**Background**

Warehouses and small factories send staff across the building with single cartons. They need a warehouse delivery cart robot: a driverless indoor flatbed that takes a carton from one person to the next and can be ordered about by anyone standing beside it. The maker is a small sheet-metal and assembly shop, where two fitters build every cart with hand tools.

**Goals**

- Carry 100 kg, in cartons up to 550 x 440 x 430 mm, on a deck no higher than 420 mm.
- Travel at 1 m/s and work 8 hours on a charge, at an average draw of 120 W.
- Climb 1:12 ramps and cross floor joints of 4 mm, fully laden.
- Stop from full speed within 0.6 m, laden, also down the ramp; stand there without power.
- Turn on the spot in a 900 mm aisle.
- Notice people and pallets on all sides.
- Show its state and take orders and a stop command between 900 and 1,300 mm above the floor.
- Let one person push a dead cart aside.
- Allow a battery change without unloading the deck.

**Constraints**

- At most 800 mm long, 550 mm wide and 1,300 mm high; at most 65 kg empty.
- The sites' chargers serve 38.4 V batteries with 43.2 V and 5 A. The cart must charge by itself at a dock, whose contacts will be made to suit it, and from a plug.
- People lean on whatever stands up: 220 N at the height of the controls, with the cart held still, must leave no lasting bend.
- Spills on the deck must not reach the electronics.
- It must stay on the site's 2.4 and 5 GHz wireless network.
- Volume is 300 carts a year. Parts and labour should stay under €5,000 a cart, and all tooling under €15,000.

---

## What the ramp and the aisle ask

I plan on 50 kg empty, but the pieces add up to an estimated 56 kg, so I take 156 kg laden for the forces.

- Weight: 156 × 9.81 = 1,530 N.
- Ramp: 1,530 × 0.083 = 127 N, plus rolling drag.
- Energy: 120 W × 8 h = 960 Wh, which is 25 Ah at 38.4 V.
- Mast: 220 N at 1,061 mm, 692 mm above the mast's foot, gives 152 N m.

## Layout, sized at the limits

| Choice | Taken | Rejected | Why it loses |
|---|---|---|---|
| Drive | Two wheels at mid-length, four castors | Two wheels near the rear, two castors in front | Turning about an axle 255 mm behind the middle sweeps about 1,260 mm; the aisle has 900 |
| Wheel mounting | Sprung | Rigid | At the ramp's foot the drive wheels would hang 10.5 mm off the floor |
| Drive suspension | Upright slide | 100 mm swing arm | Peak drive would shift 145 × 82.5 / 100 = 120 N of an empty wheel's 158 N |
| Body | Cut, rolled and welded sheet | Moulded shells | Moulds for a 704 x 470 mm body don't fit the tooling budget |
| Scanners | Two, in opposite corners of a low waist | One on the mast | Below 802 mm a carton hides the rear; above that it looks over low-stacked pallets |

The body's corners lie 401 mm from the turning centre, so a turn sweeps 802 mm.

## Keeping the drive wheels on the floor

With trailing castors, the contacts lie 227 mm ahead of the axle and 283 mm behind it. A 1:12 crest therefore asks 283 × 227 / 510 / 12 = 10.5 mm. The slide gives 12 mm up and 15 mm down.

Each motor sits in a milled carrier on two 12 mm rods with four ball bushes. Two springs press it down with 58 N each. Empty, a wheel carries 2 × 58 + 42 N of its own weight = 158 N. Under load the sprung castors sink almost 5 mm, and a rubber buffer of 65 N/mm joins after 2 mm. Each wheel then carries 2 × 58 + 42 + 3.6 × 4.9 + 65 × 2.9 = 364 N, and the pair nearly half the weight.

The rods' upper ends slide in plain bushes and the cradle below has wide holes, so welded parts don't force the rods out of line.

The bushes are a tight spot. On a crest, 10.5 mm up, a wheel carries up to 158 + 3.6 × 10.5 + 65 × 8.5 = 748 N, 62 mm outside the rods. With bush centres 60 mm apart, each bush takes 748 × 62 / 60 / 2 = 386 N of its rated 410 N. Peak drive at that moment would take the worst bush past its rating. So the bushes must be bigger or stand farther apart; their size and the carrier's are to be worked out.

## Torque, brakes and the stop

Bought 165 mm hub motors need no gearbox or chain. All forces are for the pair.

| Case | Needed | Available |
|---|---|---|
| Speeding up at 0.5 m/s² | 78 N plus drag | 2 × 5 / 0.0825 = 121 N rated |
| 1:12 ramp | 127 N plus drag | 2 × 12 / 0.0825 = 291 N peak |
| Standing on the ramp | 127 N | 2 × 12 / 0.0825 = 291 N, spring-applied brakes |

The ramp lies above rated torque, so long ramps are limited by motor heat.

Standing there takes only 5.2 N m of brake a wheel. But even 8 N m, or 194 N for the pair, would leave 194 − 127 = 67 N to stop with down the ramp, which takes 156 / (2 × 67) = 1.16 m. Hence brakes of 12 N m.

Braking with 291 N shifts the load's line by at most 291 / 1,530 × 587 = 112 mm. The front castors stand at least 227 mm ahead, so the cart doesn't tip.

One contact of the stop button goes straight to the motor driver. The other drops the contactor after 1 s, and the unpowered brakes close. A latching hand lever on each brake frees a dead cart.

## A mast on the frame, not on the shell

The mast is a closed aluminium section of 140 x 50 x 2 mm. At its foot, 152,000 × 25 / 355,000 = 11 MPa. Six M6 screws hold it. The three in tension act 82 mm from the pad's far edge and take about 620 N each.

They end in a 6 mm plate on a 60 x 20 x 3 mm box beam between two 30 mm rails. The upper shell only touches this frame to centre it, and carries none of the moment.

The head is plastic, because a metal one would screen the aerials. It is the one piece worth an injection mould.

## Spills and the deck

The deck's edge lies on an unbroken foam gasket, squeezed from 6 to 4 mm, on a sill inside the upper shell and on the mast's plate. Two slots drain the gap round the deck to the left. The deck is notched round the mast's foot, so it lifts off with the mast standing.

## Pieces, materials and processes

| Pieces | Material | Process, and what it asks |
|---|---|---|
| Pan, walls, runners, uprights, towers, battery keeper | S235, 2 to 4 mm | Laser, some bent; tabs and slots locate all but the uprights for welding; powder coat |
| Wheel cradles, rear panel | S235, 3 mm | Laser, bend, powder coat |
| Lidar brackets, speaker plate | S235, 2 and 4 mm | Laser, brackets bent; zinc |
| Rails, cross and rear tubes, mast beam, mast plate | S235 | Sawn tube and laser-cut plate; deck and mast threads made after welding |
| Shells, waist, sill | 5052, 2 mm; ledge 3 mm | Laser, roll or bend, weld; inside radius one thickness |
| Deck | 5052, 3 mm | Laser, countersink, powder coat |
| Mast, collar, foot, head back | 5052, 2 mm; foot 6 mm | Laser, bend, weld |
| Tray, door, camera brackets, clamps, lamp carriers, foot pad | 5052, 2 mm; pad 4 mm | Laser, some bent |
| Wheel carriers, axle caps | 6061-T6 | Milled; both bush seats and the axle's seat in one set-up |
| Rods; spacers; springs | Shaft steel; 6061-T6; spring steel | Turned and milled; sawn; coiled |
| Head shell | ABS, 3 mm | Injection moulding; 1° draft, 0.6° on the posts, one slide |
| Lenses, lens flanges, window | Acrylic | Laser |
| Gasket, battery pads | Foam | Die cutting |
| Contact carrier; charging strips | Acetal; brass | Milled; laser, nickel |
| Two boards | FR4 | Etched, reflowed |

Steel shells and deck would add about 14 kg and break the 65 kg limit, hence aluminium there.

Bought: hub motors, castors, battery, driver, computer, contactor, lidars, cameras, screen, switches, speaker, light bars, bushes, buffers and fasteners.

## Cables that move, and cables that don't

Only the motor cables flex. Each makes a free loop from the axle to a cable tie on the side wall, then passes a grommet in the front cross wall. The supply harness is tied to the rear wall above the battery's slot. The mast harness is tied in on the bench and plugs in at the tray.

## Building and opening it

1. Weld and coat the frame; bolt on the castors.
2. Build each drive module on the bench, enter its rods from below, and let the cradle's screws draw it in.
3. Fit rear panel, lidars, driver and the tray with its boards.
4. Lower both shells over the frame, then fit deck frame, gasket, mast, head and deck.
5. Slide in the battery from the rear.

A battery change takes two screws and two plugs, with the deck loaded. The screws are driven from under the pan, which is awkward.

## Check against the brief

The changes asked for above and below are not yet in the model that follows; all of them, the bigger battery too, hold up its release.

| Target | Verdict |
|---|---|
| 100 kg, carton, deck ≤ 420 mm | Met: 372 mm high, about 598 mm of deck behind the foot; even all 100 kg on one cross tube give 981 / 2 × 80 / 355 = 111 MPa at its screw holes, of S235's 235 |
| 1 m/s | Met: 116 rpm; the motor's 150 W at 5 N m mean 286 rpm at 48 V, so about 229 at 38.4 V |
| 8 h at 120 W | Missed as the battery ages: new, it lasts 8 h on paper with no reserve, and at 80% of its capacity 6.4 h; how fast it ages is to be tested. The pack must grow to 960 / 0.8 = 1,200 Wh, which costs about 2 kg, a bigger bay and 6.3 h of charging; the bay, its door and the pack's leads are to be worked out |
| 1:12 ramp | To be tested: above rated torque, and drive wheels carry only about 300 N at the foot; the longest ramp that the motors' heat allows is to be worked out and compared with the sites' |
| 4 mm joints | To be tested; a 5 mm edge asks about 20 of 24 N m |
| Stop in 0.6 m | To be tested: 156 / (2 × 164) = 0.48 m down the ramp with friction 0.4; longer at its foot, by how much is to be worked out, and past 0.6 m the drive springs must press harder. Missed when the driver ignores the stop: about 1.3 m on the level |
| Stand without power | Met: 291 against 127 N, and the tyres need friction of only 127 / 728 = 0.17 |
| 900 mm aisle | Met: 802 mm |
| Notice all sides | Missed: at two corners a wedge reaching about 0.2 m out is unseen, and the lidars look out 219 to 262 mm above the floor, over an empty pallet beside or behind the cart. Short-range sensors in the lower shell, below an empty pallet's 144 mm, must watch the sides, the rear and both wedges; their kind, places and wiring are to be worked out |
| Controls at 900 to 1,300 mm | Met: about 990 to 1,148 mm |
| Push a dead cart | To be tested; about 30 N estimated |
| Battery change | Met: the 148 x 106 mm pack leaves through a 156 x 110 mm slot at the rear |
| 800 x 550 x 1,300 mm | Met: 716 x 470 x 1,148 mm with the leaning head |
| 65 kg | Met by estimate: 56 kg, or about 58 with the bigger battery; to be weighed with the other changes |
| Charging | Met: dock strips and socket; at least 25 / 5 = 5 h |
| 220 N at the head | Mast met at 11 MPa, where welded 5052 yields from about 65; foot flange, head's fixing and frame to be tested, about 4 mm of movement estimated. Missed for an empty cart that nobody holds: it tips first, with its front castors trailing at no more than about 56 × 9.81 × 0.227 / 1.061 = 118 N, and sideways over a drive wheel, 198 mm from the middle, at no more than about 56 × 9.81 × 0.198 / 1.061 = 103 N. The mast's foot must therefore yield below that in every direction, too far for anyone to rest on it, and spring back; its force, travel, cables and seal are to be worked out |
| Spills | To be tested: the deck's screws lie inside the gasket and must get seals of their own |
| Wireless | To be tested; aerials in the plastic head |
| €5,000 and €15,000 tooling | Not costed, which must be done before release; sheet construction, hub motors and a single mould serve them |

Two more dangers remain. If the driver ignores the stop, the cart runs on for 1 s before the brakes close, about 1 + 156 / (2 × 291) = 1.3 m in all on the level. The button must cut the brakes' coils and the contactor at once, so that the brakes close and the motors can't drive against them; the circuit for it is to be worked out. If that takes 0.06 s, the cart is at 1.05 m/s by then and stops down the ramp in 0.06 + 156 × 1.05² / (2 × 164) = 0.58 m; the closing time is to be measured. And the lidars are not safety-rated, so noticing people is no certified protection. Safety-rated scanners that act on the same stop must replace them, in a lower waist: from 219 mm up they would look over a person lying down, whom the trade takes as 200 mm high. Being bigger and dearer, they put the waist's height, the room below it and the €5,000 in question.

design.py (build123d, millimetres) builds the pieces and their assembly, and ends with product, the parts list, where each made piece names the folder of its shop programs. Part 1 of 4:

FILE: design.py
"""Warehouse delivery cart robot: a flatbed for 100 kg on two hub-motor wheels and four castors, all sprung."""

from math import cos, degrees, hypot, radians, sin, sqrt, tan

from build123d import *


# Body
LENGTH, WIDTH = 704, 470
CORNER_R = 35
BOW_R, BOW_ANGLE, BOW_FLAT = 1000, 8, 60  # both ends are bowed beside a flat middle
SKIRT_Z, LEDGE_Z, SOFFIT_Z, DECK_Z = 90, 219, 262, 372
SKIN = 2  # shells, mast, side walls and light brackets
WELD_STEP = 1  # the upper band ends short of its plate, for the corner weld
LEDGE_T = 3  # its edge is rounded to the same radius
SEAM = 0.2
EDGE_BREAK = 0.3  # chamfer on the cut edges that a hand meets; they are drawn square
WAIST_X, WAIST_Y, WAIST_CUT = 320, 200, 105
WAIST_GAP = 0.6  # under the upper shell
WAIST_RIM = 20  # the ledge runs on inside the waist
SOFFIT_OPENING = (570, 296, 70)
SHELL_HOLE = 6.5  # for M4 with a flange: it takes up the scatter of the weldments
HATCH_D, HATCH_LIP = 90, 3  # each lidar lifts out through the soffit
GRILLE_X, GRILLE_Z, GRILLE_D, GRILLE_HOLE, GRILLE_PITCH = 208, 240, 37, 2.6, 4.7
WAIST_SCREW_X, WAIST_SCREW_Z = (178, 270), 225
LIGHT_Z, LIGHT_H, LIGHT_TIP = 165.5, 22, 7  # lit status arrows in both sides
BAR_X, BAR_L = -224, 255
CHEVRON_X, CHEVRON_L = (44, 85), 28
LENS_PLAY = 0.3
LAMP_X, LAMP, LAMP_LEAD_X = -52, (350, 22, 3), 152  # LED bar, which shines outward from its carrier
LAMP_PLATE, LAMP_STUDS, LAMP_SPACER = (392, 30), 374, (3.2, 8, 4)  # lens flange and lamp carrier, on two studs
STUD_L, STUD_FLANGE = 16, (4.5, 1)  # ISO 13918 PT M3
REAR_WINDOW, REAR_WINDOW_Z = (98, 94), 157

# Holes for screws, by thread size
CLEAR = {3: 3.4, 4: 4.5, 6: 6.6, 8: 8.4}
PITCH = {3: 0.5, 4: 0.7, 6: 1, 8: 1.25}
CLINCH = {4: (5.4, 7.9, 2), 6: (8.7, 11, 4), 8: (10.5, 12.7, 5.5)}  # hole, body, height
SINK = {3: (4, 6.72), 4: (5.5, 8.96), 6: (8, 13.44)}  # hole, and the head of ISO 10642
STANDOFF_D, STANDOFF_H = 4.2, 8
RIVET_NUT_D, RIVET_NUT_HEAD, RIVET_NUT_L, RIVET_NUT_NECK = 6, 8.3, 9.5, 4.5
PANEL_HOLE = 16.2  # 16 mm buttons, fuse holder and GX16 socket
SWITCH_HOLE, SWITCH_KEY = 22.3, (3.2, 13)  # IEC 60947-5-1, with its keyway

# Welded frame
PAN_Z, PAN_T, PAN_GAP, WALL_T = 100, 4, 2, 3
PAN_TOP = PAN_Z + PAN_T
BAY_X, BAY_L, BAY_W = -20, 336, 156  # the battery's bay between the walls
SIDE_WALL_H, SIDE_FLANGE = 142, 24
SIDE_WINDOW, SIDE_WINDOW_PITCH = (80, 80), 104
PAN_WINDOW, PAN_WINDOW_PITCH = (72, 84), 90  # under the battery, to save weight
TAB_L, TAB_PLAY, SIDE_TAB_X, CROSS_TAB_Y = 20, 0.4, 120, 150
RUNNER_Y, RUNNER_L, RUNNER_H, RUNNER_TAB_X = 113.5, 500, 40, 170  # they take the castors' load to the walls
WING_L, WING_SCREWS, RELIEF = 42, (16, 32), 3
LOWER_WING, UPPER_WING = (174, 204), (142, 171)  # from, to in y: they carry the two shells
LOWER_SCREW_Y, UPPER_SCREW_Y = 189, 157
TOP_FLANGE, TOP_SCREW_X, TOP_SCREW_Y = 30, 17, (-120, -40, 40, 120)
UPRIGHT_Y = 137  # ribs under the top flanges, which keep the deck from swaying
LOW_WINDOW, LOW_WINDOW_Z = (128, 70), 167
HIGH_WINDOW, HIGH_WINDOW_Z = (228, 80), 288
MOTOR_TIE_X, SUPPLY_TIE_Y, LIDAR_TIE_Y, WALL_TIE_Z = 135, (80, 10), 108, 236.5
GROMMET_Y, GROMMET_Z, GROMMET_HOLE, GROMMET_BORE = 96, 185, 25, 19
GROMMET_D, GROMMET_LIP = 30, 2

# Deck, and its frame of tubes
DECK_T, DECK_GAP = 3, 2
TUBE, TUBE_WALL = 20, 2
RAIL_L, RAIL, RAIL_Y = 630, 30, 200
DECK_SCREW_X, DECK_SCREW_Y = (-297, -99, 99, 297), 205
# A closed box under the mast leads a push into both rails: 220 N at the head move it 4 mm, with 120 MPa at the worst notch
BEAM_X, BEAM_W, BEAM_WALL = 282, 60, 3
MAST_PLATE_T = 6
DRIVER_HOLE = 12  # lets the screw into the tube
TUBE_SLOT = (9.6, 7)  # across the tube: it takes up the lean of the welded walls
CABLE_WAY, CABLE_WAY_X = (28, 60, 10), -8  # from the mast's middle
# A sill in the upper shell and the mast plate lie under all of the deck's edge, with one unbroken gasket on them
SILL_W, SILL_PLAY = 15, 3
GASKET_T, GASKET_FITTED, GASKET_LAND, GASKET_INSET = 6, 4, 7, 3
DRAIN, DRAIN_PITCH = (16, 3), 500  # they empty the gap round the deck to the left
# The frame is drilled after welding, in a jig that bears on the right rail and on the mast plate's front edge;
# the same three spots are pushed against the sill, which centres the deck in the shell within 0.8
NOSE_L, NOSE_PITCH = 20, 400
FRAME_TOP = DECK_Z - DECK_T
TUBE_Z, SILL_Z = FRAME_TOP - TUBE / 2, FRAME_TOP - GASKET_FITTED
CROSS_L = 2 * RAIL_Y - RAIL

# Drive wheels
WHEEL_D, WHEEL_W, WHEEL_EDGE, TRACK = 165, 46, 14, 396
RIM_R, HUB_CAP_R, HUB_BOSS_R = 62, 53, 24
AXLE_Z = WHEEL_D / 2
AXLE_D, AXLE_FLATS, AXLE_END = 15, 13, 78
STATOR_R, STATOR_W, STATOR_TEETH, MAGNETS = 50.5, 24, 24, 20
TOOTH_W, BACK_IRON_R = 6, (53.4, 57)  # insulated 0.5 laminations of M400-50A; N35H magnets in a mild steel ring
WINDING_R, END_TURN, NEEDLE_GAP = (36.5, 47.5), 4, 0.8
WIRE_WAY, WIRE_EXIT, WIRE_EXIT_Z = 8, 4.4, -14.5  # the axle's bore, and the slot by which the leads reach it
BRAKE_R, BRAKE_DISC_R, BRAKE_HUB_R, BRAKE_WEB, BRAKE_GAP = 48, 41, 22, 6, 0.1
LEVER_L, LEVER_GRIP, LEVER_DROP, LEVER_SWING = 100, 14, 8, 20  # the brake's release, under the skirt behind each wheel

# Suspension: each motor's carrier slides on two upright rods, so that neither drive nor brake changes the wheel's load.
# Empty, 2 x 58 N of the springs and 42 N of own weight press each wheel down. Under 100 kg the sprung castors give 5 mm and the
# buffers bear on the carriers: the wheels then carry 720 N of 1530, and need friction 0.22 to climb 1:12 and 0.4 for their peak torque
SLIDE_Y, ROD_PITCH = 136, 60
CRADLE_L, CRADLE_W, CRADLE_Y, CRADLE_Z = 146, 56, 122, 30
CRADLE_BACK = (126, 30)  # its inner wall, which stiffens the floor and ends under the motor's cable
CRADLE_FLANGE, CRADLE_SCREWS, CRADLE_HOLE = 24, (176, 38), 8  # wide holes: it follows the rods, and is tightened last
# The rods stand 9 beyond the free springs and slide in the tower, so that no height is forced on them. They are in their bushes,
# and the cradle's screws 7 deep in their nuts, before the springs touch; these screws then draw the module in, and let it out
ROD_D, ROD_L, ROD_NOSE, ROD_THREAD, ROD_DRILL = 12, 210, (1.5, 3), 12, 16
GUIDE_D, GUIDE_L, GUIDE_FLANGE, GUIDE_PLAY, CRADLE_SCREW_L = 14, 9, (20, 1), 0.06, 30
ROD_FLATS, ROD_FLAT_L, ROD_FLAT_Z, ROD_WAY = 10, 10, 8, 13
BUSH_D, BUSH_L, BUSH_PLAY, SPACER = 21, 30, 0.04, (16, 20, 30)  # LM12UU, and the tube between two
SLIDE_L, SLIDE_W, SLIDE_H, SLIDE_R = 90, 32, 93, 3
CAP_L, CAP_H, CAP_GAP, CAP_SCREWS = 116, 19, 1, (26, 18)
CAP_BORE, CAP_BORE_H, CAP_THREAD, CAP_DRILL = 11, 6.5, 14, 18
SPRING_D, SPRING_WIRE, SPRING_COILS, SPRING_FREE = 17, 1.6, 10, 73
TOWER_L, TOWER_W, TOWER_T = 120, 42, 4
BUFFER, DROOP_BUFFER, BUFFER_THREAD = (30, 40), (20, 15), 10
BUFFER_GAP, BUFFER_STROKE = 2, 10  # the buffer is the second spring: 65 N/mm, squeezed 3 by the full load
WHEEL_ARCH, ARCH_Y, SLIDE_OPENING, SLIDE_OPENING_Y, SLIDE_OPENING_R = 182, 162, 104, 84, 16
LEAD_IN = 0.5
SEAT_W, SEAT_DEEP = AXLE_D + 0.1, (AXLE_FLATS - CAP_GAP) / 2
SLIDE_Z, CAP_Z = AXLE_Z + CAP_GAP / 2, AXLE_Z - CAP_GAP / 2
BUSH_BORE = 2 * BUSH_L + SPACER[2] - CAP_GAP / 2
ROD_Z = CRADLE_Z + WALL_T
SPRING_Z = SLIDE_Z + SLIDE_H
TOWER_Z = SPRING_Z + BUFFER_GAP + BUFFER[1]
SPRING_L = TOWER_Z - GUIDE_FLANGE[1] - SPRING_Z
RISE, DROOP = BUFFER_GAP + BUFFER_STROKE, CAP_Z - CAP_H - DROOP_BUFFER[1] - ROD_Z  # 12 and 15; the ends of a 1:12 ramp ask 10.5
EAR_H, EAR_SPAN = PAN_Z - RISE - CAP_Z, SLIDE_L + 2 * CAP_GAP

# Castors
CASTOR_X, CASTOR_Y = 255, 157
CASTOR_D, CASTOR_W, CASTOR_TRAIL, CASTOR_T = 85, 33, 28, 2.5
CASTOR_PLATE, CASTOR_HOLES, CASTOR_RACE, CASTOR_RACE_H = (100, 85), (80, 60), 50, 7
# Each king pin is a sprung plunger, 70 N + 25 N/mm: the empty robot stands on its lower stop, the laden one at half its travel
CASTOR_TRAVEL, CASTOR_CUP, CASTOR_TUBE, CASTOR_TUBE_H = 10, 73, 36, 63
PLUNGER_D, PLUNGER_H, PLUNGER_COLLAR = 28, 47, (32, 3)
CASTOR_SPRING, CASTOR_SPRING_Z = (13.6, 20, 56), 4.5

# Sensors: the waist leaves each lidar 233 of its 270 degrees. Off the two corners without a lidar a wedge stays unseen,
# to 0.2 m from the body; the computer keeps in its map what it saw there on the way
LIDAR_X, LIDAR_Y, LIDAR_W, LIDAR_HEAD_D, LIDAR_HEAD_H, LIDAR_PROUD = 291, 176, 62, 48, 38, 3
LIDAR_BODY_H, LIDAR_HOLES, LIDAR_KEY_HOLE = 36, 44, 10  # with the castor off, a key reaches its three screws through the pan
LIDAR_SHELF, LIDAR_WEB, LIDAR_FOOT, LIDAR_FOOT_SCREWS = 74, -58, -84, ((-74, -24), (-74, 24))
LIDAR_Z = LEDGE_Z + LIDAR_PROUD - LIDAR_BODY_H
CAMERA_W, CAMERA_H, CAMERA_Z = 84, 21, 277.5
CAMERA_DEEP, CAMERA_SCREWS, CAMERA_PLUG_WAY = 24, 45, (18, 10)
CAMERA_FOOT, CAMERA_FOOT_SCREW, CAMERA_BRACKET_W = 36, 26, 64
SPEAKER_W, SPEAKER_HOLES, SPEAKER_FLANGE = 40, 33, 2.7

# Mast and foot
MAST_X, MAST_D, MAST_W, MAST_FRONT_Z = 300, 50, 140, 937
FOOT_T, FOOT_L, FOOT_W, FOOT_EDGE = 6, 96, 196, 1.5
FOOT_PAD = (88, 134)  # it stands in the gasket, and takes the screws' force
FOOT_SCREWS = [(x, y) for x in (-38, 38) for y in (-40, 0, 40)]
COLLAR_H, COLLAR_PLAY, CLEAT_H = 39, 0.2, 18
RIVET_X, RIVET_Z, RIVET_D, RIVET_HOLE = (-12.5, 12.5), 11, 3.2, 3.3
MAST_Z = FRAME_TOP + FOOT_T
COLLAR_D, COLLAR_W = MAST_D + 2 * SKIN, MAST_W + 2 * (COLLAR_PLAY + SKIN)
FOOT_ARMS = (FOOT_L, COLLAR_W + 2 * WELD_STEP), (COLLAR_D + 2 * WELD_STEP, FOOT_W)
MAST_TIE_Z = (440, 900)
BEAM_WAY = BEAM_X - MAST_X - CABLE_WAY_X
TIP_HOLE, TIP_HOLES = 8, [(y, BEAM_X - MAST_X - x) for x, y in FOOT_SCREWS if x < 0]  # in the beam: room for the tap and the screws' tips

# Head, about the middle of its face: u across, v up the face
HEAD_X, HEAD_Z, LEAN = 329, 1061, 27
HEAD_W, HEAD_H, HEAD_D, HEAD_EDGE, HEAD_WALL = 189, 159, 42, 2, 3
HEAD_CUT, HEAD_R = 14, 8  # its corners are cut off and blended
DRAFT = 1
GLASS, GLASS_V, GLASS_T = (176, 104), -4, 1.5
LCD, LCD_T = (164, 94), 4.5
CHIN_ANGLE, CHIN_X, CHIN_R = 45, 362, 8
WINDOW, WINDOW_UP, WINDOW_T = (116, 42), 25, 1.5
WINDOW_OPENING = (88, 27)
PANE_R, PANE_PLAY = 4, 0.4
BUTTON_U, BUTTON_DEEP = 45, 19
STOP_D, STOP_RISE, STOP_TRAVEL = 32, 21, 4
GO_D, GO_RISE, GO_TRAVEL = 13, 15, 2.5
BACK_SCREWS = [(u, v) for u in (-84, 84) for v in (-58, 58)]
BACK_WAY, BACK_WAY_V, BACK_END_V = 94, -20, -58
CLAMP_U, CLAMP_SPAN, CLAMP_W, CLAMP_SCREWS = 68, 118, 12, 70
CLAMP_DRAW = 0.3  # the screen's pads end short of the bosses, so that the clamps draw the glass into its rebate
CAMERA_BOSS_V, CAMERA_BOSS_DEEP = -56.5, 14
BOSS_D, PILOT_D, PILOT_L = 6, 2.3, 8.2
POST_D, INSERT_D, INSERT_L, RIB_T = 8, 4, 5, 1.3

# The load
CARTON, CARTON_X, CARTON_WALL = (550, 440, 430), -42, 4

# Supply. The pack slides out to the rear, after the door's two screws and its own two plugs
BATTERY = (340, 148, 106)
BATTERY_PLAY = (BAY_W - BATTERY[1]) / 2
PAD, PAD_Z, PAD_T = (100, 14), 118, 6  # pads grip the pack's front end, and the door presses it home with one more
BATTERY_X = BAY_X + BAY_L / 2 - BATTERY_PLAY - BATTERY[0] / 2
BATTERY_SOCKET, BATTERY_DATA = ((-BATTERY[0] / 2, y, 80) for y in (54, 20))
HANDLE, HANDLE_Z = (3, 120, 20), 50
SLOT_H = BATTERY[2] + BATTERY_PLAY
KEEPER_L = 30
DOOR_X, DOOR_H, DOOR_LIP, DOOR_GAP = -350, 110, 26, 3
DOOR_LIP_X = BATTERY_X - BATTERY[0] / 2 - BATTERY_PLAY
DOOR_BOLTS, DOOR_SLOT = [(-260, -50), (-260, 50)], 10
PANEL_X, PANEL_Y, PANEL_TURN = -332.5, 148, -5  # left of the door, along the bow
PANEL_W, PANEL_H, PANEL_FOOT, PANEL_SCREWS = 108, 104, 26, ((17, -42), (17, 42))
PANEL_WAY, CONTROLS_Y, CONTROLS_Z = (60, 38), 32, 182
SWITCH_BODY, SWITCH_DEEP = 38, 48
CARRIER, CARRIER_R, CARRIER_Z, CARRIER_SCREWS = (90, 44, 11), 4, 137, 76
STRIP, STRIP_PITCH, STRIP_SCREWS, STRIP_SUNK = (84, 12, 5), 22, 40, 4
SLEEVE_D, SLEEVE_HOLE = 6, 6.2  # brass sleeves lead the current from each strip to its ring terminal
FUSE_DEEP, TAB_PITCH = 46, 10
DRIVER_AT, DRIVER, DRIVER_SCREWS = (222, 0), (97, 150, 31), (44, 182)

# Tray and boards
TRAY, TRAY_SCREWS = (326, 264), (270, 184)
TRAY_Z = PAN_TOP + SIDE_WALL_H
TRAY_TOP, BOARD_Z, BOARD_T = TRAY_Z + SKIN, TRAY_Z + STANDOFF_H, 1.6
BOARD_MARGIN, BOARD_HOLE, BOARD_CORNER = 5, 3.2, 3
POWER_AT, POWER_BOARD = (-114, -17), (120, 130)
BUS_Y, LOOP_X = -49, 16  # the row of heavy sockets
PEG_D, PEG_OFFSET, SWITCH_PEGS, CONTACTOR_PEGS = 3, 3, 12.3, 16  # Mega-Fit 76829: two ways for the main switch, four for the contactor
CONTROL_AT, CONTROL_BOARD = (-10, 15), (70, 100)
COMPUTER_AT, COMPUTER = (89, 8), (102, 146)
CONTACTOR_AT, CONTACTOR, CONTACTOR_SCREWS = (-15, -110), (44, 34, 30), 56
TIE_SLOT, TIE_BAR = (6, 3), 5
TRAY_TIES = {"drive": (95, -110, 0), "computer": (-10, -55, 0), "lidar rear": (-150, 62, 0), "lidar mid": (-60, 70, 0), "can": (75, 109, 0),
             "battery": (-130, 54, 0), "mast": (60, 122, 0), "right light": (30, -112, 90), "left light": (-25, 112, 90)}  # x, y, the cable's heading

# Sockets of the bought units: the mouth's middle, and the plug's width, thickness and depth
DRIVER_SOCKETS = {"right motor": ((14, -60), (11.7, 5.5, 6)), "right encoder": ((36, -60), (11.8, 4.5, 4.5)), "left motor": ((14, 60), (11.7, 5.5, 6)),
                  "left encoder": ((36, 60), (11.8, 4.5, 4.5)), "supply": ((14, -20), (15.5, 8.2, 8)), "can": ((14, 22), (14.8, 5.7, 5)),
                  "right brake": ((36, -40), (5.8, 4.5, 4.5)), "left brake": ((36, 40), (5.8, 4.5, 4.5))}
COMPUTER_HEADERS = {"supply": ((-43, -48), (9.8, 5.7, 5)), "control": ((-43, 0), (7.8, 4.5, 4.5)), "rear lidar": ((-43, 48), (12.3, 5.7, 5)),
                    "front lidar": ((38, 52), (12.3, 5.7, 5)), "speaker": ((38, -54), (5.8, 4.5, 4.5))}
COMPUTER_PORTS = {"screen": (24, (11.7, 6, 13)), "head camera": (-26, (13, 6, 12)), "front camera": (-3, (13, 6, 12))}
HEADER_H, PORT_H = 8, 16
XT60_PIN, XT60_PITCH, SOCKET_PINS = 3.5, 7.2, 7.6
SCREEN_BOARD, SCREEN_BOARD_V = (100, 56), -18
SCREEN_PORT_V, SCREEN_LAN_U, SCREEN_SUPPLY_U, SCREEN_BOARD_DEEP = -34, 26, 0, 10

UP = (Align.CENTER, Align.CENTER, Align.MIN)
DOWN = (Align.CENTER, Align.CENTER, Align.MAX)
SIDES = {"right": -1, "left": 1}
FACE = Plane((0, 0, 0), x_dir=(0, 1, 0), z_dir=(cos(radians(LEAN)), 0, sin(radians(LEAN))))
IN_FACE = FACE.location.inverse()
CROWN = Plane(Pos(0, HEAD_H / 2, -HEAD_D) * Rot(DRAFT - 90, 0, 0) * Pos(0, BUTTON_DEEP - HEAD_D))
CHIN_ROOT = Vector(MAST_X + MAST_D / 2 - HEAD_X, 0, MAST_FRONT_Z - HEAD_Z)
CHIN_SLOPE = Vector(cos(radians(CHIN_ANGLE)), 0, sin(radians(CHIN_ANGLE)))
CHIN_OUT = Vector(CHIN_SLOPE.Z, 0, -CHIN_SLOPE.X)
CHIN = Plane(IN_FACE * Plane(CHIN_ROOT + CHIN_SLOPE * WINDOW_UP, x_dir=(0, 1, 0), z_dir=CHIN_OUT).location)


def grid(size, centre=(0, 0)):
    """The four corners of a hole pattern."""
    return [(centre[0] + i * size[0] / 2, centre[1] + j * size[1] / 2) for i in (-1, 1) for j in (-1, 1)]


def pair(pitch):
    return [(-pitch / 2, 0), (pitch / 2, 0)]


def board_holes(size, centre=(0, 0)):
    return grid((size[0] - 2 * BOARD_MARGIN, size[1] - 2 * BOARD_MARGIN), centre)


def wing_holes(y):
    return [(BAY_X + end * (BAY_L / 2 + WALL_T - x), side * y) for end in (-1, 1) for side in (-1, 1) for x in WING_SCREWS]


CASTORS = {"front right": (1, -1), "front left": (1, 1), "rear right": (-1, -1), "rear left": (-1, 1)}
LIDARS = [Location((LIDAR_X, LIDAR_Y, 0), (0, 0, 45)), Location((-LIDAR_X, -LIDAR_Y, 0), (0, 0, 225))]
LIDAR_BRACKETS = [place * Rot(0, 0, 45) for place in LIDARS]
CASTOR_BOLTS = [p for i, j in CASTORS.values() for p in grid(CASTOR_HOLES, (i * CASTOR_X, j * CASTOR_Y))]
PANEL_AT = Location((PANEL_X, PANEL_Y, 0), (0, 0, PANEL_TURN))
PANEL_BOLTS = [tuple((PANEL_AT * Pos(p)).position)[:2] for p in PANEL_SCREWS]
LIDAR_BOLTS = [tuple((place * Pos(p)).position)[:2] for place in LIDAR_BRACKETS for p in LIDAR_FOOT_SCREWS]
LIDAR_SCREWS = [(x, y) for x, y in grid((LIDAR_HOLES, LIDAR_HOLES)) if x >= y]
RODS = [(x, side * SLIDE_Y) for side in (-1, 1) for x, _ in pair(ROD_PITCH)]
CRADLE_BOLTS = [p for side in (-1, 1) for p in grid(CRADLE_SCREWS, (0, side * CRADLE_Y))]
DRIVER_BOLTS = grid(DRIVER_SCREWS, DRIVER_AT)
TRAY_BOLTS = grid(TRAY_SCREWS, (BAY_X, 0))
CONTACTOR_BOLTS = [(CONTACTOR_AT[0] + i * CONTACTOR_SCREWS / 2, CONTACTOR_AT[1]) for i in (-1, 1)]
BOARD_BOLTS = board_holes(POWER_BOARD, POWER_AT) + board_holes(CONTROL_BOARD, CONTROL_AT) + board_holes(COMPUTER, COMPUTER_AT)
CAMERA_BACK_X = LENGTH / 2 - CAMERA_DEEP
CAMERA_BOLTS = [(CAMERA_BACK_X - CAMERA_FOOT_SCREW, j * CAMERA_SCREWS / 2) for j in (-1, 1)]
CROSS_TUBE_X = [BAY_X + end * (BAY_L / 2 + TOP_SCREW_X) for end in (1, -1)]
SPEAKER_PLATE_SCREWS = [(x - GRILLE_X, WAIST_SCREW_Z - GRILLE_Z) for x in WAIST_SCREW_X]
CLAMP_BOSSES = grid((2 * CLAMP_U, CLAMP_SPAN), (0, GLASS_V))
SCREEN_PADS = grid((2 * CLAMP_U, CLAMP_SCREWS))
CAMERA_BOSSES = [(u, CAMERA_BOSS_V) for u, _ in pair(CAMERA_SCREWS)]
REAR_TUBE_X = TUBE - RAIL_L / 2
DECK_BOLTS = [(x, side * DECK_SCREW_Y) for side in (-1, 1) for x in DECK_SCREW_X] + [(x, 0) for x in (*CROSS_TUBE_X, REAR_TUBE_X)]


# ---------------------------------------------------------------- Shared sketches


def plan(inset=0):
    """The body's outline from above."""
    a, corner_y = radians(BOW_ANGLE), WIDTH / 2 - CORNER_R
    out, along = Vector(cos(a), sin(a)), Vector(-sin(a), cos(a))
    bow = Vector(LENGTH / 2 - BOW_R, BOW_FLAT)
    straight = (corner_y - BOW_FLAT - (BOW_R - CORNER_R) * sin(a)) / cos(a)
    corner = bow + out * (BOW_R - CORNER_R) + along * straight
    quarter = [Vector(LENGTH / 2 - inset, BOW_FLAT), bow + out * (BOW_R - inset), corner + out * (CORNER_R - inset), corner + Vector(0, CORNER_R - inset)]
    with BuildSketch() as outline:
        with BuildLine():
            for i, j in grid((2, 2)):
                p = [(i * v.X, j * v.Y) for v in quarter]
                RadiusArc(p[0], p[1], -i * j * (BOW_R - inset))
                Line(p[1], p[2])
                RadiusArc(p[2], p[3], -i * j * (CORNER_R - inset))
                if i == j:
                    Line(p[0], (p[0][0], -p[0][1]))
                    Line(p[3], (-p[3][0], p[3][1]))
        make_face()
    return outline.sketch


def bent(plane, points, t=SKIN):
    """The section of a bent sheet: the metal lies left of the line, and the inside radius is one thickness."""
    line = [Vector(p) for p in points]
    ways = [(b - a).normalized() for a, b in zip(line, line[1:])]
    left = [Vector(-w.Y, w.X) for w in ways]
    other = [p + (m + n) * (t / (1 + m.dot(n))) for p, m, n in zip(line, left[:1] + left, left + left[-1:])]
    with BuildSketch(plane) as section:
        Polygon(*line, *reversed(other), align=None)
        for k in range(1, len(line) - 1):
            radii = (2 * t, t) if ways[k - 1].cross(ways[k]).Z > 0 else (t, 2 * t)
            for corner, radius in zip((line[k], other[k]), radii):
                fillet(section.vertices().sort_by_distance(corner)[0], radius)
    return section.sketch


def arrow(x, length):
    """The corners of a status arrow, notched behind and pointed in front."""
    h = LIGHT_H / 2
    return [(x, -h), (x + length, -h), (x + length + LIGHT_TIP, 0), (x + length, h), (x, h), (x + LIGHT_TIP, 0)]


def waist_corners(inset=0):
    """The waist from above, anticlockwise from the rear lidar."""
    x, y, cut = WAIST_X - inset, WAIST_Y - inset, WAIST_CUT - inset * (2 - sqrt(2))
    return [(-x, cut - y), (cut - x, -y), (x, -y), (x, y - cut), (x - cut, y), (-x, y)]


def behind_face(v, deep):
    """x and z of a place in the head."""
    p = FACE.from_local_coords((0, v, -deep))
    return p.X, p.Z


def chin_tip(inset=0, deep=HEAD_D):
    """x and z at which the chin's slope meets the head's back."""
    root = CHIN_ROOT - CHIN_OUT * inset
    p = root + CHIN_SLOPE * ((-deep - root.dot(FACE.z_dir)) / CHIN_SLOPE.dot(FACE.z_dir))
    return p.X, p.Z


def chin_section(inset=0):
    """The chin from the side; with an inset, the room in it."""
    x, deep = CHIN_X - HEAD_X - inset, HEAD_D + inset
    tip = chin_tip(inset, deep)
    knee = (x, tip[1] + (x - tip[0]) * tan(radians(CHIN_ANGLE)))
    back = behind_face(HEAD_EDGE + inset - HEAD_H / 2, deep)
    with BuildSketch(Plane.XZ) as section:
        Polygon(tip, knee, (x, back[1] + (x - back[0]) * tan(radians(LEAN))), back, align=None)
        fillet(section.vertices().sort_by_distance((*knee, 0))[0], CHIN_R - inset)
    return section.sketch


def turned(*points):
    """A half section (radius, z) to revolve about z."""
    with BuildSketch(Plane.XZ) as section:
        with BuildLine():
            Polyline(*points, close=True)
        make_face()
    return section.sketch


def ring_section(radii, heights):
    (inner, outer), (low, high) = radii, heights
    return turned((inner, low), (outer, low), (outer, high), (inner, high))


# ---------------------------------------------------------------- Frame


def make_base_pan():
    with BuildPart() as pan:
        extrude(plan(SKIN + PAN_GAP), PAN_T, dir=(0, 0, 1))
        with BuildSketch() as openings:
            for side in (-1, 1):
                with Locations((0, side * WIDTH / 2)):
                    Rectangle(WHEEL_ARCH, WIDTH - 2 * ARCH_Y)
                    Rectangle(SLIDE_OPENING, WIDTH - 2 * SLIDE_OPENING_Y)
            fillet([v for v in openings.vertices() if abs(v.Y) > SLIDE_Y], PAN_T)
            fillet([v for v in openings.vertices() if abs(v.Y) < SLIDE_Y], SLIDE_OPENING_R)
            with Locations((BAY_X, 0)), GridLocations(PAN_WINDOW_PITCH, 0, 3, 1):
                RectangleRounded(*PAN_WINDOW, 12)
            with Locations(grid((2 * SIDE_TAB_X, BAY_W + WALL_T), (BAY_X, 0))):  # the side walls' tabs lie against the inner edges
                Rectangle(TAB_L + TAB_PLAY, WALL_T + TAB_PLAY)
            with Locations(grid((BAY_L + WALL_T, 2 * CROSS_TAB_Y), (BAY_X, 0))):
                Rectangle(WALL_T + TAB_PLAY, TAB_L + TAB_PLAY)
            with Locations(grid((2 * RUNNER_TAB_X, 2 * RUNNER_Y))):
                Rectangle(TAB_L + TAB_PLAY, WALL_T + TAB_PLAY)
            with Locations(grid((TOWER_L + TOWER_T, 2 * SLIDE_Y))):
                Rectangle(TOWER_T + TAB_PLAY, TAB_L + TAB_PLAY)
            with Locations(grid((2 * CASTOR_X, 2 * CASTOR_Y))):
                Circle(CASTOR_CUP / 2 + LEAD_IN)
            with Locations(CASTOR_BOLTS):
                Circle(CLINCH[8][0] / 2)
            with Locations(CRADLE_BOLTS):
                Circle(CLINCH[6][0] / 2)
            with Locations(LIDAR_BOLTS + DRIVER_BOLTS):
                Circle(CLINCH[4][0] / 2)
            with Locations(PANEL_BOLTS):
                Circle(CLEAR[6] / 2)
            with Locations(DOOR_BOLTS):
                SlotOverall(DOOR_SLOT, CLEAR[6])
            with Locations(LIDARS), Locations(LIDAR_SCREWS):
                Circle(LIDAR_KEY_HOLE / 2)
        extrude(amount=PAN_T, mode=Mode.SUBTRACT)
    return pan.part


def make_side_wall():
    """The left wall, its inner face at y = 0; the flange carries the tray."""
    with BuildPart() as wall:
        extrude(bent(Plane.YZ, [(SIDE_FLANGE, SIDE_WALL_H), (0, SIDE_WALL_H), (0, 0)]), BAY_L / 2, both=True)
        with Locations((-SIDE_TAB_X, SKIN / 2), (SIDE_TAB_X, SKIN / 2)):
            Box(TAB_L, SKIN, PAN_T, align=DOWN)
        with BuildSketch(Plane.XZ):
            with Locations((0, SIDE_WALL_H / 2)), GridLocations(SIDE_WINDOW_PITCH, 0, 3, 1):
                RectangleRounded(*SIDE_WINDOW, 12)
        extrude(amount=-SKIN, mode=Mode.SUBTRACT)
        with Locations((0, (TRAY_SCREWS[1] - BAY_W) / 2, SIDE_WALL_H)), GridLocations(TRAY_SCREWS[0], 0, 2, 1):
            Hole(CLINCH[4][0] / 2, SKIN)
    return wall.part


def make_cross_wall(battery_slot=False):
    """The front wall, its inner face at x = 0: two pairs of wings carry the shells, and the top flange the deck."""
    top = TUBE_Z - TUBE / 2 - PAN_TOP
    with BuildPart() as wall:
        extrude(bent(Plane.XZ, [(TOP_FLANGE, top), (0, top), (0, 0)], WALL_T), UPPER_WING[0] - RELIEF, both=True)
        with Locations([(TOP_SCREW_X, y, top) for y in TOP_SCREW_Y]):
            Hole(CLINCH[6][0] / 2, WALL_T)
        for (inner, outer), screw_y, z in ((UPPER_WING, UPPER_SCREW_Y, SOFFIT_Z - PAN_TOP), (LOWER_WING, LOWER_SCREW_Y, LEDGE_Z - LEDGE_T - PAN_TOP)):
            for side in (-1, 1):
                middle = Plane.XZ.offset(side * (inner + outer) / 2)
                extrude(bent(middle, [(WALL_T, 0), (WALL_T, z), (WALL_T - WING_L, z)], WALL_T), (outer - inner) / 2, both=True)
            with Locations((WALL_T / 2, 0, 0)):  # the web, up to the bend reliefs
                Box(WALL_T, 2 * inner, z - 3 * WALL_T, align=UP)
            with Locations([(WALL_T - x, side * screw_y, z) for x in WING_SCREWS for side in (-1, 1)]):
                Hole(CLINCH[4][0] / 2, WALL_T)
        with Locations((WALL_T / 2, -CROSS_TAB_Y), (WALL_T / 2, CROSS_TAB_Y)):
            Box(WALL_T, TAB_L, PAN_T, align=DOWN)
        with BuildSketch(Plane.YZ):
            if battery_slot:
                RectangleRounded(BAY_W, 2 * SLOT_H, RELIEF)
            else:
                with Locations((0, LOW_WINDOW_Z - PAN_TOP)):
                    RectangleRounded(*LOW_WINDOW, 12)
                with Locations((0, SLOT_H + WALL_T / 2)):  # for the keeper's tab
                    Rectangle(TAB_L + TAB_PLAY, WALL_T + TAB_PLAY)
            with Locations((0, HIGH_WINDOW_Z - PAN_TOP)):
                RectangleRounded(*HIGH_WINDOW, 20)
            with Locations((-GROMMET_Y, GROMMET_Z - PAN_TOP), (GROMMET_Y, GROMMET_Z - PAN_TOP)):
                Circle(GROMMET_HOLE / 2)
            with Locations(pair(2 * RUNNER_Y)):
                Rectangle(WALL_T + TAB_PLAY, RUNNER_H + TAB_PLAY, align=(Align.CENTER, Align.MIN))
        extrude(amount=WALL_T, mode=Mode.SUBTRACT)
    return wall.part


def make_rear_wall():
    return make_cross_wall(battery_slot=True)


def make_battery_keeper():
    """It keeps the pack's front end down, as the rear wall does the other."""
    with BuildPart() as keeper:
        with BuildSketch():
            Rectangle(KEEPER_L, BAY_W, align=(Align.MAX, Align.CENTER))
            Rectangle(WALL_T, TAB_L, align=(Align.MIN, Align.CENTER))
        extrude(amount=WALL_T)
    return keeper.part


def make_runner():
    with BuildPart() as runner:
        with BuildSketch() as outline:
            Rectangle(RUNNER_L, RUNNER_H, align=(Align.CENTER, Align.MIN))
            chamfer(outline.vertices().group_by(Axis.Y)[-1], 0.75 * RUNNER_H)
            with Locations(pair(2 * RUNNER_TAB_X)):
                Rectangle(TAB_L, PAN_T, align=(Align.CENTER, Align.MAX))
        extrude(amount=WALL_T / 2, both=True)
    return runner.part


def make_upright():
    with BuildPart() as upright:
        with BuildSketch() as outline:
            Rectangle(TOP_FLANGE - WALL_T, TUBE_Z - TUBE / 2 - WALL_T - PAN_TOP, align=Align.MIN)
            chamfer(outline.vertices().group_by(Axis.X)[0], 2 * WALL_T)  # clears the wall's bend and its weld
        extrude(amount=WALL_T / 2, both=True)
    return upright.part


def make_spring_tower():
    """It stands on the pan and against the runner, guides the rods' upper ends and bears on the springs."""
    x, h = TOWER_L / 2, TOWER_Z - PAN_TOP
    with BuildPart() as tower:
        extrude(bent(Plane.XZ, [(-x, 0), (-x, h), (x, h), (x, 0)], TOWER_T), TOWER_W / 2, both=True)
        with Locations(pair(TOWER_L + TOWER_T)):
            Box(TOWER_T, TAB_L, PAN_T, align=DOWN)
        with Locations(pair(ROD_PITCH)):
            Hole(GUIDE_D / 2)  # H7
        Hole(CLEAR[8] / 2)
    return tower.part


# ---------------------------------------------------------------- Suspension


def make_wheel_cradle():
    """It is bolted under the pan, takes the rods' lower ends and guards them."""
    x, h = CRADLE_L / 2, PAN_Z - WALL_T - CRADLE_Z
    with BuildPart() as cradle:
        hat = [(-x - CRADLE_FLANGE, h), (-x, h), (-x, 0), (x, 0), (x, h), (x + CRADLE_FLANGE, h)]
        extrude(bent(Plane.XZ, hat, WALL_T), CRADLE_W / 2, both=True)
        back = -CRADLE_W / 2 - 4 * WALL_T
        extrude(bent(Plane.YZ, [(back, CRADLE_BACK[1]), (back, 0), (0, 0)], WALL_T), CRADLE_BACK[0] / 2, both=True)
        for root, _ in pair(CRADLE_BACK[0]):
            fillet(cradle.edges().filter_by(Axis.Z).sort_by_distance((root, -CRADLE_W / 2, WALL_T / 2))[0], RELIEF)
        with Locations((0, SLIDE_Y - CRADLE_Y)), Locations(pair(ROD_PITCH)):
            Hole(CLEAR[6] / 2)
        with Locations(grid(CRADLE_SCREWS)):
            Hole(CRADLE_HOLE / 2)
    return cradle.part


def make_wheel_carrier():
    with BuildPart() as carrier:
        with BuildSketch(Plane.XZ):
            RectangleRounded(SLIDE_L, SLIDE_H, SLIDE_R, align=(Align.CENTER, Align.MIN))
        extrude(amount=SLIDE_W / 2, both=True)
        Box(SEAT_W, SLIDE_W, SEAT_DEEP, align=UP, mode=Mode.SUBTRACT)
        with Locations(Rot(180, 0, 0)):
            with Locations(pair(ROD_PITCH)):
                CounterSinkHole(BUSH_D / 2, BUSH_D / 2 + LEAD_IN, BUSH_BORE, 90)  # H7, for two ball bushes each
                Hole(ROD_WAY / 2)
            with Locations(grid(CAP_SCREWS)):
                CounterBoreHole((6 - PITCH[6]) / 2, 6 / 2, CAP_THREAD, CAP_DRILL)
    return carrier.part


def make_axle_cap():
    """It stands clear of the carrier, so that its screws squeeze the axle's flats, and it shuts the ball bushes in.
    On a hard bump its two ears meet the pan, before the buffer is squeezed too far."""
    with BuildPart() as cap:
        with BuildSketch(Plane.XY.offset(-EAR_H)):
            RectangleRounded(CAP_L, SLIDE_W, SLIDE_R)
        extrude(amount=EAR_H + CAP_H)
        Box(EAR_SPAN, SLIDE_W, EAR_H, align=DOWN, mode=Mode.SUBTRACT)
        Box(SEAT_W, SLIDE_W, SEAT_DEEP, align=UP, mode=Mode.SUBTRACT)
        with Locations(Plane.XY.offset(CAP_H)), Locations(grid(CAP_SCREWS)):
            CounterBoreHole(CLEAR[6] / 2, CAP_BORE / 2, CAP_BORE_H)
        with Locations(pair(ROD_PITCH)):
            Hole(ROD_WAY / 2)
        Hole(6 / 2)  # M6, for the droop buffer
    return cap.part


def make_guide_rod():
    with BuildPart() as rod:
        Cylinder(ROD_D / 2, ROD_L - ROD_NOSE[1], align=UP)  # h6
        chamfer(rod.edges().sort_by(Axis.Z)[0], LEAD_IN)
        with Locations((0, 0, ROD_L)):
            Cone(ROD_D / 2, ROD_D / 2 - ROD_NOSE[0], ROD_NOSE[1], align=DOWN)
        with Locations(Rot(180, 0, 0)):
            CounterBoreHole((6 - PITCH[6]) / 2, 6 / 2, ROD_THREAD, ROD_DRILL)  # M6
        with Locations((0, 0, ROD_FLAT_Z)), Locations(pair(ROD_FLATS + ROD_D)):  # for a spanner, under the bushes' track
            Box(ROD_D, ROD_D, ROD_FLAT_L, mode=Mode.SUBTRACT)
    return rod.part


def make_bush_spacer():
    return make_ring(*SPACER)


def make_spring():
    with BuildPart() as spring:
        Cylinder(SPRING_D / 2, SPRING_L, align=UP)
        Hole(SPRING_D / 2 - SPRING_WIRE)
    return spring.part


# ---------------------------------------------------------------- Brackets and boards


def make_battery_door():
    """It shuts the shell; its foot slides in on the pan until the lip presses on the pack, and is screwed from below."""
    with BuildPart() as door:
        extrude(bent(Plane.XZ, [(DOOR_X, DOOR_H), (DOOR_X, 0), (DOOR_LIP_X, 0), (DOOR_LIP_X, DOOR_LIP)]), BAY_W / 2, both=True)
        fillet(door.edges().filter_by(Axis.X).filter_by(lambda e: e.center().Z > DOOR_LIP / 2), RELIEF)
        with Locations(DOOR_BOLTS):
            Hole(CLINCH[6][0] / 2)
    return door.part


def make_battery_pad():
    with BuildPart() as pad:
        with BuildSketch():
            RectangleRounded(*PAD, PAD_T)
        extrude(amount=-PAD_T)
    return pad.part


def make_tray():
    with BuildPart() as tray:
        with BuildSketch():
            with Locations((BAY_X, 0)):
                RectangleRounded(*TRAY, 8)
            with Locations(TRAY_BOLTS):
                Circle(CLEAR[4] / 2, mode=Mode.SUBTRACT)
            with Locations(BOARD_BOLTS):
                Circle(STANDOFF_D / 2, mode=Mode.SUBTRACT)
            with Locations(CONTACTOR_BOLTS):
                Circle(CLINCH[4][0] / 2, mode=Mode.SUBTRACT)
            with Locations([Location((x, y, 0), (0, 0, heading)) for x, y, heading in TRAY_TIES.values()]):
                with GridLocations(0, TIE_BAR + TIE_SLOT[1], 1, 2):  # a bar for each cable tie
                    SlotOverall(*TIE_SLOT, mode=Mode.SUBTRACT)
        extrude(amount=SKIN)
    return tray.part


def board_outline(size):
    with BuildSketch() as outline:
        RectangleRounded(*size, BOARD_CORNER)
        with Locations(board_holes(size)):
            Circle(BOARD_HOLE / 2, mode=Mode.SUBTRACT)
    return outline.sketch


def make_power_board():
    with BuildPart() as board:
        extrude(board_outline(POWER_BOARD), BOARD_T)
        with Locations((PEG_OFFSET - LOOP_X, BUS_Y)), GridLocations(0, SWITCH_PEGS, 1, 2):
            Hole(PEG_D / 2)
        with Locations((LOOP_X, BUS_Y - PEG_OFFSET)), GridLocations(CONTACTOR_PEGS, 0, 2, 1):
            Hole(PEG_D / 2)
    return board.part


def make_control_board():
    with BuildPart() as board:
        extrude(board_outline(CONTROL_BOARD), BOARD_T)
    return board.part


def make_lidar_bracket():
    h = LIDAR_Z - SKIN - PAN_TOP
    with BuildPart() as bracket:
        extrude(bent(Plane.XZ, [(LIDAR_FOOT, 0), (LIDAR_WEB, 0), (LIDAR_WEB, h), (LIDAR_SHELF / 2, h)]), LIDAR_SHELF / 2, both=True)
        with Locations(Rot(0, 0, -45)), Locations(LIDAR_SCREWS):
            Hole(CLEAR[3] / 2)
        with Locations(*LIDAR_FOOT_SCREWS):
            Hole(CLEAR[4] / 2)
    return bracket.part


def camera_holes(plane):
    with BuildSketch(plane) as holes:
        SlotOverall(*CAMERA_PLUG_WAY)
        with GridLocations(CAMERA_SCREWS, 0, 2, 1):
            Circle(CLEAR[3] / 2)
    return holes.sketch


def make_front_camera_bracket():
    z = CAMERA_Z - SOFFIT_Z - SKIN
    with BuildPart() as bracket:
        extrude(bent(Plane.XZ, [(-CAMERA_FOOT, 0), (0, 0), (0, z + CAMERA_H / 2)]), CAMERA_BRACKET_W / 2, both=True)
        extrude(camera_holes(Plane((0, 0, z), x_dir=(0, 1, 0), z_dir=(1, 0, 0))), -SKIN, mode=Mode.SUBTRACT)
        with Locations((-CAMERA_FOOT_SCREW, 0)), GridLocations(0, CAMERA_SCREWS, 1, 2):
            Hole(CLEAR[4] / 2)
    return bracket.part


def make_head_camera_bracket():
    """In the head's frame: its foot lies on two bosses, and its leg behind the camera."""
    leg = CHIN.offset(-HEAD_WALL - CAMERA_DEEP)
    knee, toe = (leg.origin + leg.y_dir * run for run in ((-CAMERA_BOSS_DEEP - leg.origin.Z) / leg.y_dir.Z, -CAMERA_H / 2))
    with BuildPart() as bracket:
        extrude(bent(Plane.YZ, [(CAMERA_BOSS_V + CLAMP_W / 2, knee.Z), (knee.Y, knee.Z), (toe.Y, toe.Z)]), CAMERA_BRACKET_W / 2, both=True)
        extrude(camera_holes(leg), -SKIN, mode=Mode.SUBTRACT)
        with Locations(CAMERA_BOSSES):
            Hole(CLEAR[3] / 2)
    return bracket.part


def make_screen_clamp():
    with BuildPart() as clamp:
        with BuildSketch():
            RectangleRounded(CLAMP_W, CLAMP_SPAN + CLAMP_W, 3)
        extrude(amount=SKIN)
        for pitch in (CLAMP_SPAN, CLAMP_SCREWS):
            with GridLocations(0, pitch, 1, 2):
                Hole(CLEAR[3] / 2)
    return clamp.part


def make_speaker_plate():
    (rear, _), (front, _) = SPEAKER_PLATE_SCREWS
    with BuildPart() as plate:
        with BuildSketch():
            with Locations(((rear + front) / 2, 0)):
                RectangleRounded(front - rear + CLAMP_W, SPEAKER_W + 1, 3)
        extrude(amount=PAN_T)
        Hole(SPEAKER_W / 2 - 3)
        with Locations(SPEAKER_PLATE_SCREWS + grid((SPEAKER_HOLES, SPEAKER_HOLES))):
            Hole(3 / 2)  # M3
    return plate.part


def make_rear_panel():
    with BuildPart() as panel:
        extrude(bent(Plane.XZ, [(0, PANEL_H), (0, 0), (PANEL_FOOT, 0)], WALL_T), PANEL_W / 2, both=True)
        with BuildSketch(Plane.YZ):
            with Locations((0, CARRIER_Z - PAN_TOP)):
                RectangleRounded(*PANEL_WAY, 3)
                with GridLocations(CARRIER_SCREWS, 0, 2, 1):
                    Circle(CLEAR[4] / 2)
            with Locations((-CONTROLS_Y, CONTROLS_Z - PAN_TOP)):
                Circle(SWITCH_HOLE / 2)
                Rectangle(*SWITCH_KEY, align=(Align.CENTER, Align.MIN))
            with Locations((0, CONTROLS_Z - PAN_TOP), (CONTROLS_Y, CONTROLS_Z - PAN_TOP)):
                Circle(PANEL_HOLE / 2)
        extrude(amount=WALL_T, mode=Mode.SUBTRACT)
        with Locations(*PANEL_SCREWS):  # it is screwed from under the pan, and comes out with the shells on
            Hole(CLINCH[6][0] / 2)
    return panel.part


def make_contact_carrier():
    with BuildPart() as carrier:
        with BuildSketch():
            RectangleRounded(*CARRIER[:2], CARRIER_R)
        extrude(amount=CARRIER[2])
        with Locations((0, 0, CARRIER[2])), GridLocations(0, STRIP_PITCH, 1, 2):
            Box(CARRIER[0], STRIP[1] + TAB_PLAY, STRIP_SUNK, align=DOWN, mode=Mode.SUBTRACT)
        with Locations(grid((STRIP_SCREWS, STRIP_PITCH))):
            Hole(SLEEVE_HOLE / 2)
        with GridLocations(CARRIER_SCREWS, 0, 2, 1):
            Hole(4 / 2)  # M4
    return carrier.part


def make_charging_strip():
    with BuildPart() as strip:
        with BuildSketch():
            RectangleRounded(*STRIP[:2], 3)
        extrude(amount=STRIP[2])
        with GridLocations(STRIP_SCREWS, 0, 2, 1):
            Hole(4 / 2)  # M4
    return strip.part


# ---------------------------------------------------------------- Shells


def band_section():
    """A strip rolled to the body's outline, with its welded seam at the rear."""
    with BuildSketch() as ring:
        add(plan())
        add(plan(SKIN), mode=Mode.SUBTRACT)
        with Locations((-LENGTH / 2, 0)):
            Rectangle(4 * SKIN, SEAM, mode=Mode.SUBTRACT)
    return ring.sketch

def make_lower_band():
    with BuildPart() as band:
        extrude(band_section(), LEDGE_Z - LEDGE_T - SKIRT_Z, dir=(0, 0, 1))
        with BuildSketch(Plane.XZ):
            with Locations((0, LIGHT_Z - SKIRT_Z)):
                Polygon(*arrow(BAR_X, BAR_L), align=None)
                for x in CHEVRON_X:
                    Polygon(*arrow(x, CHEVRON_L), align=None)
        extrude(amount=WIDTH, both=True, mode=Mode.SUBTRACT)
        with BuildSketch(Plane.YZ):  # for the rear panel and the battery's door
            with Locations((PANEL_Y, REAR_WINDOW_Z - SKIRT_Z)):
                RectangleRounded(*REAR_WINDOW, 6)
            with Locations((0, PAN_TOP - DOOR_GAP - SKIRT_Z)):
                Rectangle(BAY_W + 2 * DOOR_GAP, LEDGE_Z, align=(Align.CENTER, Align.MIN))
        extrude(amount=-LENGTH, mode=Mode.SUBTRACT)
    return band.part


def make_upper_band():
    with BuildPart() as band:
        extrude(band_section(), DECK_Z - SOFFIT_Z - WELD_STEP, dir=(0, 0, 1))
        with BuildSketch(Plane.YZ):
            with Locations((0, CAMERA_Z - SOFFIT_Z - WELD_STEP)):
                SlotOverall(CAMERA_W + 1, CAMERA_H + 1)
        extrude(amount=LENGTH, mode=Mode.SUBTRACT)
        with BuildSketch(Plane.XZ), Locations((0, SILL_Z + DRAIN[1] / 2 - SOFFIT_Z - WELD_STEP)), Locations(pair(DRAIN_PITCH)):
            SlotOverall(*DRAIN)
        extrude(amount=-WIDTH, mode=Mode.SUBTRACT)
    return band.part


def make_deck_sill():
    """It holds the band's upper edge to shape and carries the gasket; two noses and its front notch place the deck's frame."""
    with BuildPart() as sill:
        with BuildSketch():
            add(plan(SKIN))
            add(plan(SILL_W), mode=Mode.SUBTRACT)
            with Locations((MAST_X, 0)):
                RectangleRounded(FOOT_PAD[0], FOOT_PAD[1] + 2 * SILL_PLAY, SILL_PLAY, mode=Mode.SUBTRACT)
            with Locations((0, -RAIL_Y - RAIL / 2)), Locations(pair(NOSE_PITCH)):
                RectangleRounded(NOSE_L, SILL_W, SILL_PLAY, align=(Align.CENTER, Align.MAX))
        extrude(amount=SKIN, dir=(0, 0, 1))
    return sill.part


def make_ledge():
    with BuildPart() as ledge:
        extrude(plan(), LEDGE_T, both=True)
        fillet(ledge.edges().group_by(Axis.Z)[-1], LEDGE_T)
        split(bisect_by=Plane.XY)
        with BuildSketch() as openings:
            Polygon(*waist_corners(WAIST_RIM), align=None)
            fillet(openings.vertices(), 10)
            with Locations(LIDARS):
                RectangleRounded(LIDAR_W + 2, LIDAR_W + 2, 4)
            with Locations(wing_holes(LOWER_SCREW_Y)):
                Circle(SHELL_HOLE / 2)
        extrude(amount=LEDGE_T, mode=Mode.SUBTRACT)
    return ledge.part


def make_soffit():
    with BuildPart() as soffit:
        extrude(plan(SKIN), SKIN, dir=(0, 0, 1))
        with BuildSketch():
            RectangleRounded(*SOFFIT_OPENING)
            with Locations(wing_holes(UPPER_SCREW_Y)):
                Circle(SHELL_HOLE / 2)
            with Locations(LIDARS):
                Circle(HATCH_D / 2)
            with Locations(CAMERA_BOLTS):
                Circle(CLINCH[4][0] / 2)
        extrude(amount=SKIN, mode=Mode.SUBTRACT)
    return soffit.part


def waist_section():
    """Half of the waist: the slant behind one lidar, a side and an end."""
    (x, y), *rest = waist_corners()[:4]
    return bent(Plane.XY, [(x + SKIN, y - SKIN), *rest])


def make_left_waist_wall():
    with BuildPart() as wall:
        extrude(waist_section(), SOFFIT_Z - WAIST_GAP - LEDGE_Z)
    return wall.part


def make_right_waist_wall():
    spots = [(GRILLE_PITCH * (i + j % 2 / 2), GRILLE_PITCH * j * sin(radians(60))) for i in range(-5, 6) for j in range(-5, 6)]
    with BuildPart() as wall:
        extrude(waist_section(), SOFFIT_Z - WAIST_GAP - LEDGE_Z)
        with BuildSketch(Plane.XZ.offset(WAIST_Y)):
            with Locations((GRILLE_X, GRILLE_Z - LEDGE_Z)), Locations([p for p in spots if hypot(*p) <= (GRILLE_D - GRILLE_HOLE) / 2]):
                Circle(GRILLE_HOLE / 2)
        extrude(amount=-SKIN, mode=Mode.SUBTRACT)
        with Locations(Plane.XZ.offset(WAIST_Y)), Locations([(x, WAIST_SCREW_Z - LEDGE_Z) for x in WAIST_SCREW_X]):
            CounterSinkHole(SINK[3][0] / 2, SINK[3][1] / 2, 2 * SKIN, 90)
    return wall.part


def lens_outline(length):
    with BuildSketch() as outline:
        Polygon(*arrow(0, length), align=None)
        offset(amount=-LENS_PLAY, kind=Kind.INTERSECTION)
    return outline.sketch


def make_bar_lens():
    with BuildPart() as lens:
        extrude(lens_outline(BAR_L), SKIN, dir=(0, 0, 1))
    return lens.part


def make_chevron_lens():
    with BuildPart() as lens:
        extrude(lens_outline(CHEVRON_L), SKIN, dir=(0, 0, 1))
    return lens.part


def lamp_plate(hole):
    with BuildSketch() as outline:
        RectangleRounded(*LAMP_PLATE, 3)
        with Locations(pair(LAMP_STUDS)):
            SlotOverall(hole + 1, hole, mode=Mode.SUBTRACT)
    return outline.sketch


def make_lens_flange():
    """The three lenses of one side are cemented on it, and stand through the band from inside."""
    with BuildPart() as flange:
        extrude(lamp_plate(STUD_FLANGE[0] + LEAD_IN), SKIN)
    return flange.part


def make_lamp_carrier():
    with BuildPart() as carrier:
        extrude(lamp_plate(CLEAR[3]), SKIN)
    return carrier.part


# ---------------------------------------------------------------- Deck


def tube_section(width=TUBE, height=TUBE, wall=TUBE_WALL):
    with BuildSketch(Plane.YZ) as section:
        RectangleRounded(width, height, wall + 1)
        RectangleRounded(width - 2 * wall, height - 2 * wall, 1, mode=Mode.SUBTRACT)
    return section.sketch


def make_side_rail():
    with BuildPart() as rail:
        extrude(tube_section(RAIL, RAIL), RAIL_L / 2, both=True)
        with Locations([(x, DECK_SCREW_Y - RAIL_Y, RAIL / 2) for x in DECK_SCREW_X]):
            CounterSinkHole(RIVET_NUT_D / 2, RIVET_NUT_HEAD / 2, TUBE / 2, 90)
    return rail.part


def make_cross_tube():
    with BuildPart() as tube:
        extrude(tube_section(), CROSS_L / 2, both=True)
        with Locations((0, 0, TUBE / 2)):
            CounterSinkHole(RIVET_NUT_D / 2, RIVET_NUT_HEAD / 2, TUBE / 2, 90)
        with Locations([(x, 0, TUBE / 2) for x in TOP_SCREW_Y]):
            Hole(DRIVER_HOLE / 2, TUBE / 2)
        with BuildSketch(), Locations([(x, 0) for x in TOP_SCREW_Y]):
            SlotOverall(*TUBE_SLOT, rotation=90)
        extrude(amount=-TUBE, mode=Mode.SUBTRACT)
    return tube.part


def make_rear_tube():
    with BuildPart() as tube:
        extrude(tube_section(), CROSS_L / 2, both=True)
        with Locations((0, 0, TUBE / 2)):
            CounterSinkHole(RIVET_NUT_D / 2, RIVET_NUT_HEAD / 2, TUBE / 2, 90)
        with Locations(Pos(0, 0, -TUBE / 2) * Rot(180, 0, 0)):
            Hole(CLEAR[4] / 2, TUBE / 2)  # vents the closed tube for welding
    return tube.part


def make_mast_beam():
    with BuildPart() as beam:
        extrude(tube_section(width=BEAM_W, wall=BEAM_WALL), CROSS_L / 2, both=True)
        with BuildSketch(), Locations((0, BEAM_WAY)):
            RectangleRounded(*CABLE_WAY, rotation=90)
        extrude(amount=TUBE, both=True, mode=Mode.SUBTRACT)
        with Locations(Plane.XY.offset(TUBE / 2)), Locations(TIP_HOLES):
            Hole(TIP_HOLE / 2, TUBE / 2)
    return beam.part


def make_mast_plate():
    """It reaches under the edge of the deck's notch; its tongue bears on the sill."""
    land = DECK_GAP + GASKET_LAND
    back, front = -FOOT_L / 2 - land, LENGTH / 2 - SILL_W - SILL_PLAY - WELD_STEP - MAST_X
    with BuildPart() as plate:
        with BuildSketch() as outline:
            with Locations((back, 0)):
                Rectangle(front - back, FOOT_W + 2 * land, align=(Align.MIN, Align.CENTER))
            fillet(outline.vertices().group_by(Axis.X)[0], TUBE)
            RectangleRounded(*FOOT_PAD, 3)
            with Locations((CABLE_WAY_X, 0)):
                RectangleRounded(*CABLE_WAY, mode=Mode.SUBTRACT)
        extrude(amount=MAST_PLATE_T)
        with Locations(FOOT_SCREWS):
            Hole(6 / 2)  # M6
    return plate.part


def make_deck_gasket():
    """A ring under the deck's edge, and an apron under the gap round the mast's foot."""
    land, ((_, narrow), (short, wide)) = DECK_GAP + GASKET_LAND, FOOT_ARMS
    with BuildPart() as gasket:
        with BuildSketch() as outline:
            Rectangle(LENGTH, WIDTH)
            add(plan(SKIN + land), mode=Mode.SUBTRACT)
            for length, width in FOOT_ARMS:
                with Locations((MAST_X - length / 2 - land, 0)):
                    RectangleRounded(2 * FOOT_L, width + 2 * land, land, align=(Align.MIN, Align.CENTER))
            add(plan(GASKET_INSET), mode=Mode.INTERSECT)
            for x, y in ((LENGTH / 2 - SKIN, wide / 2), (MAST_X - short / 2, narrow / 2)):
                for side in (-1, 1):
                    fillet(outline.vertices().sort_by_distance((x - land, side * (y + land), 0))[0], land)
            with Locations((MAST_X, 0)):
                RectangleRounded(*FOOT_PAD, 3, mode=Mode.SUBTRACT)
        extrude(amount=GASKET_T, dir=(0, 0, 1))
    return gasket.part
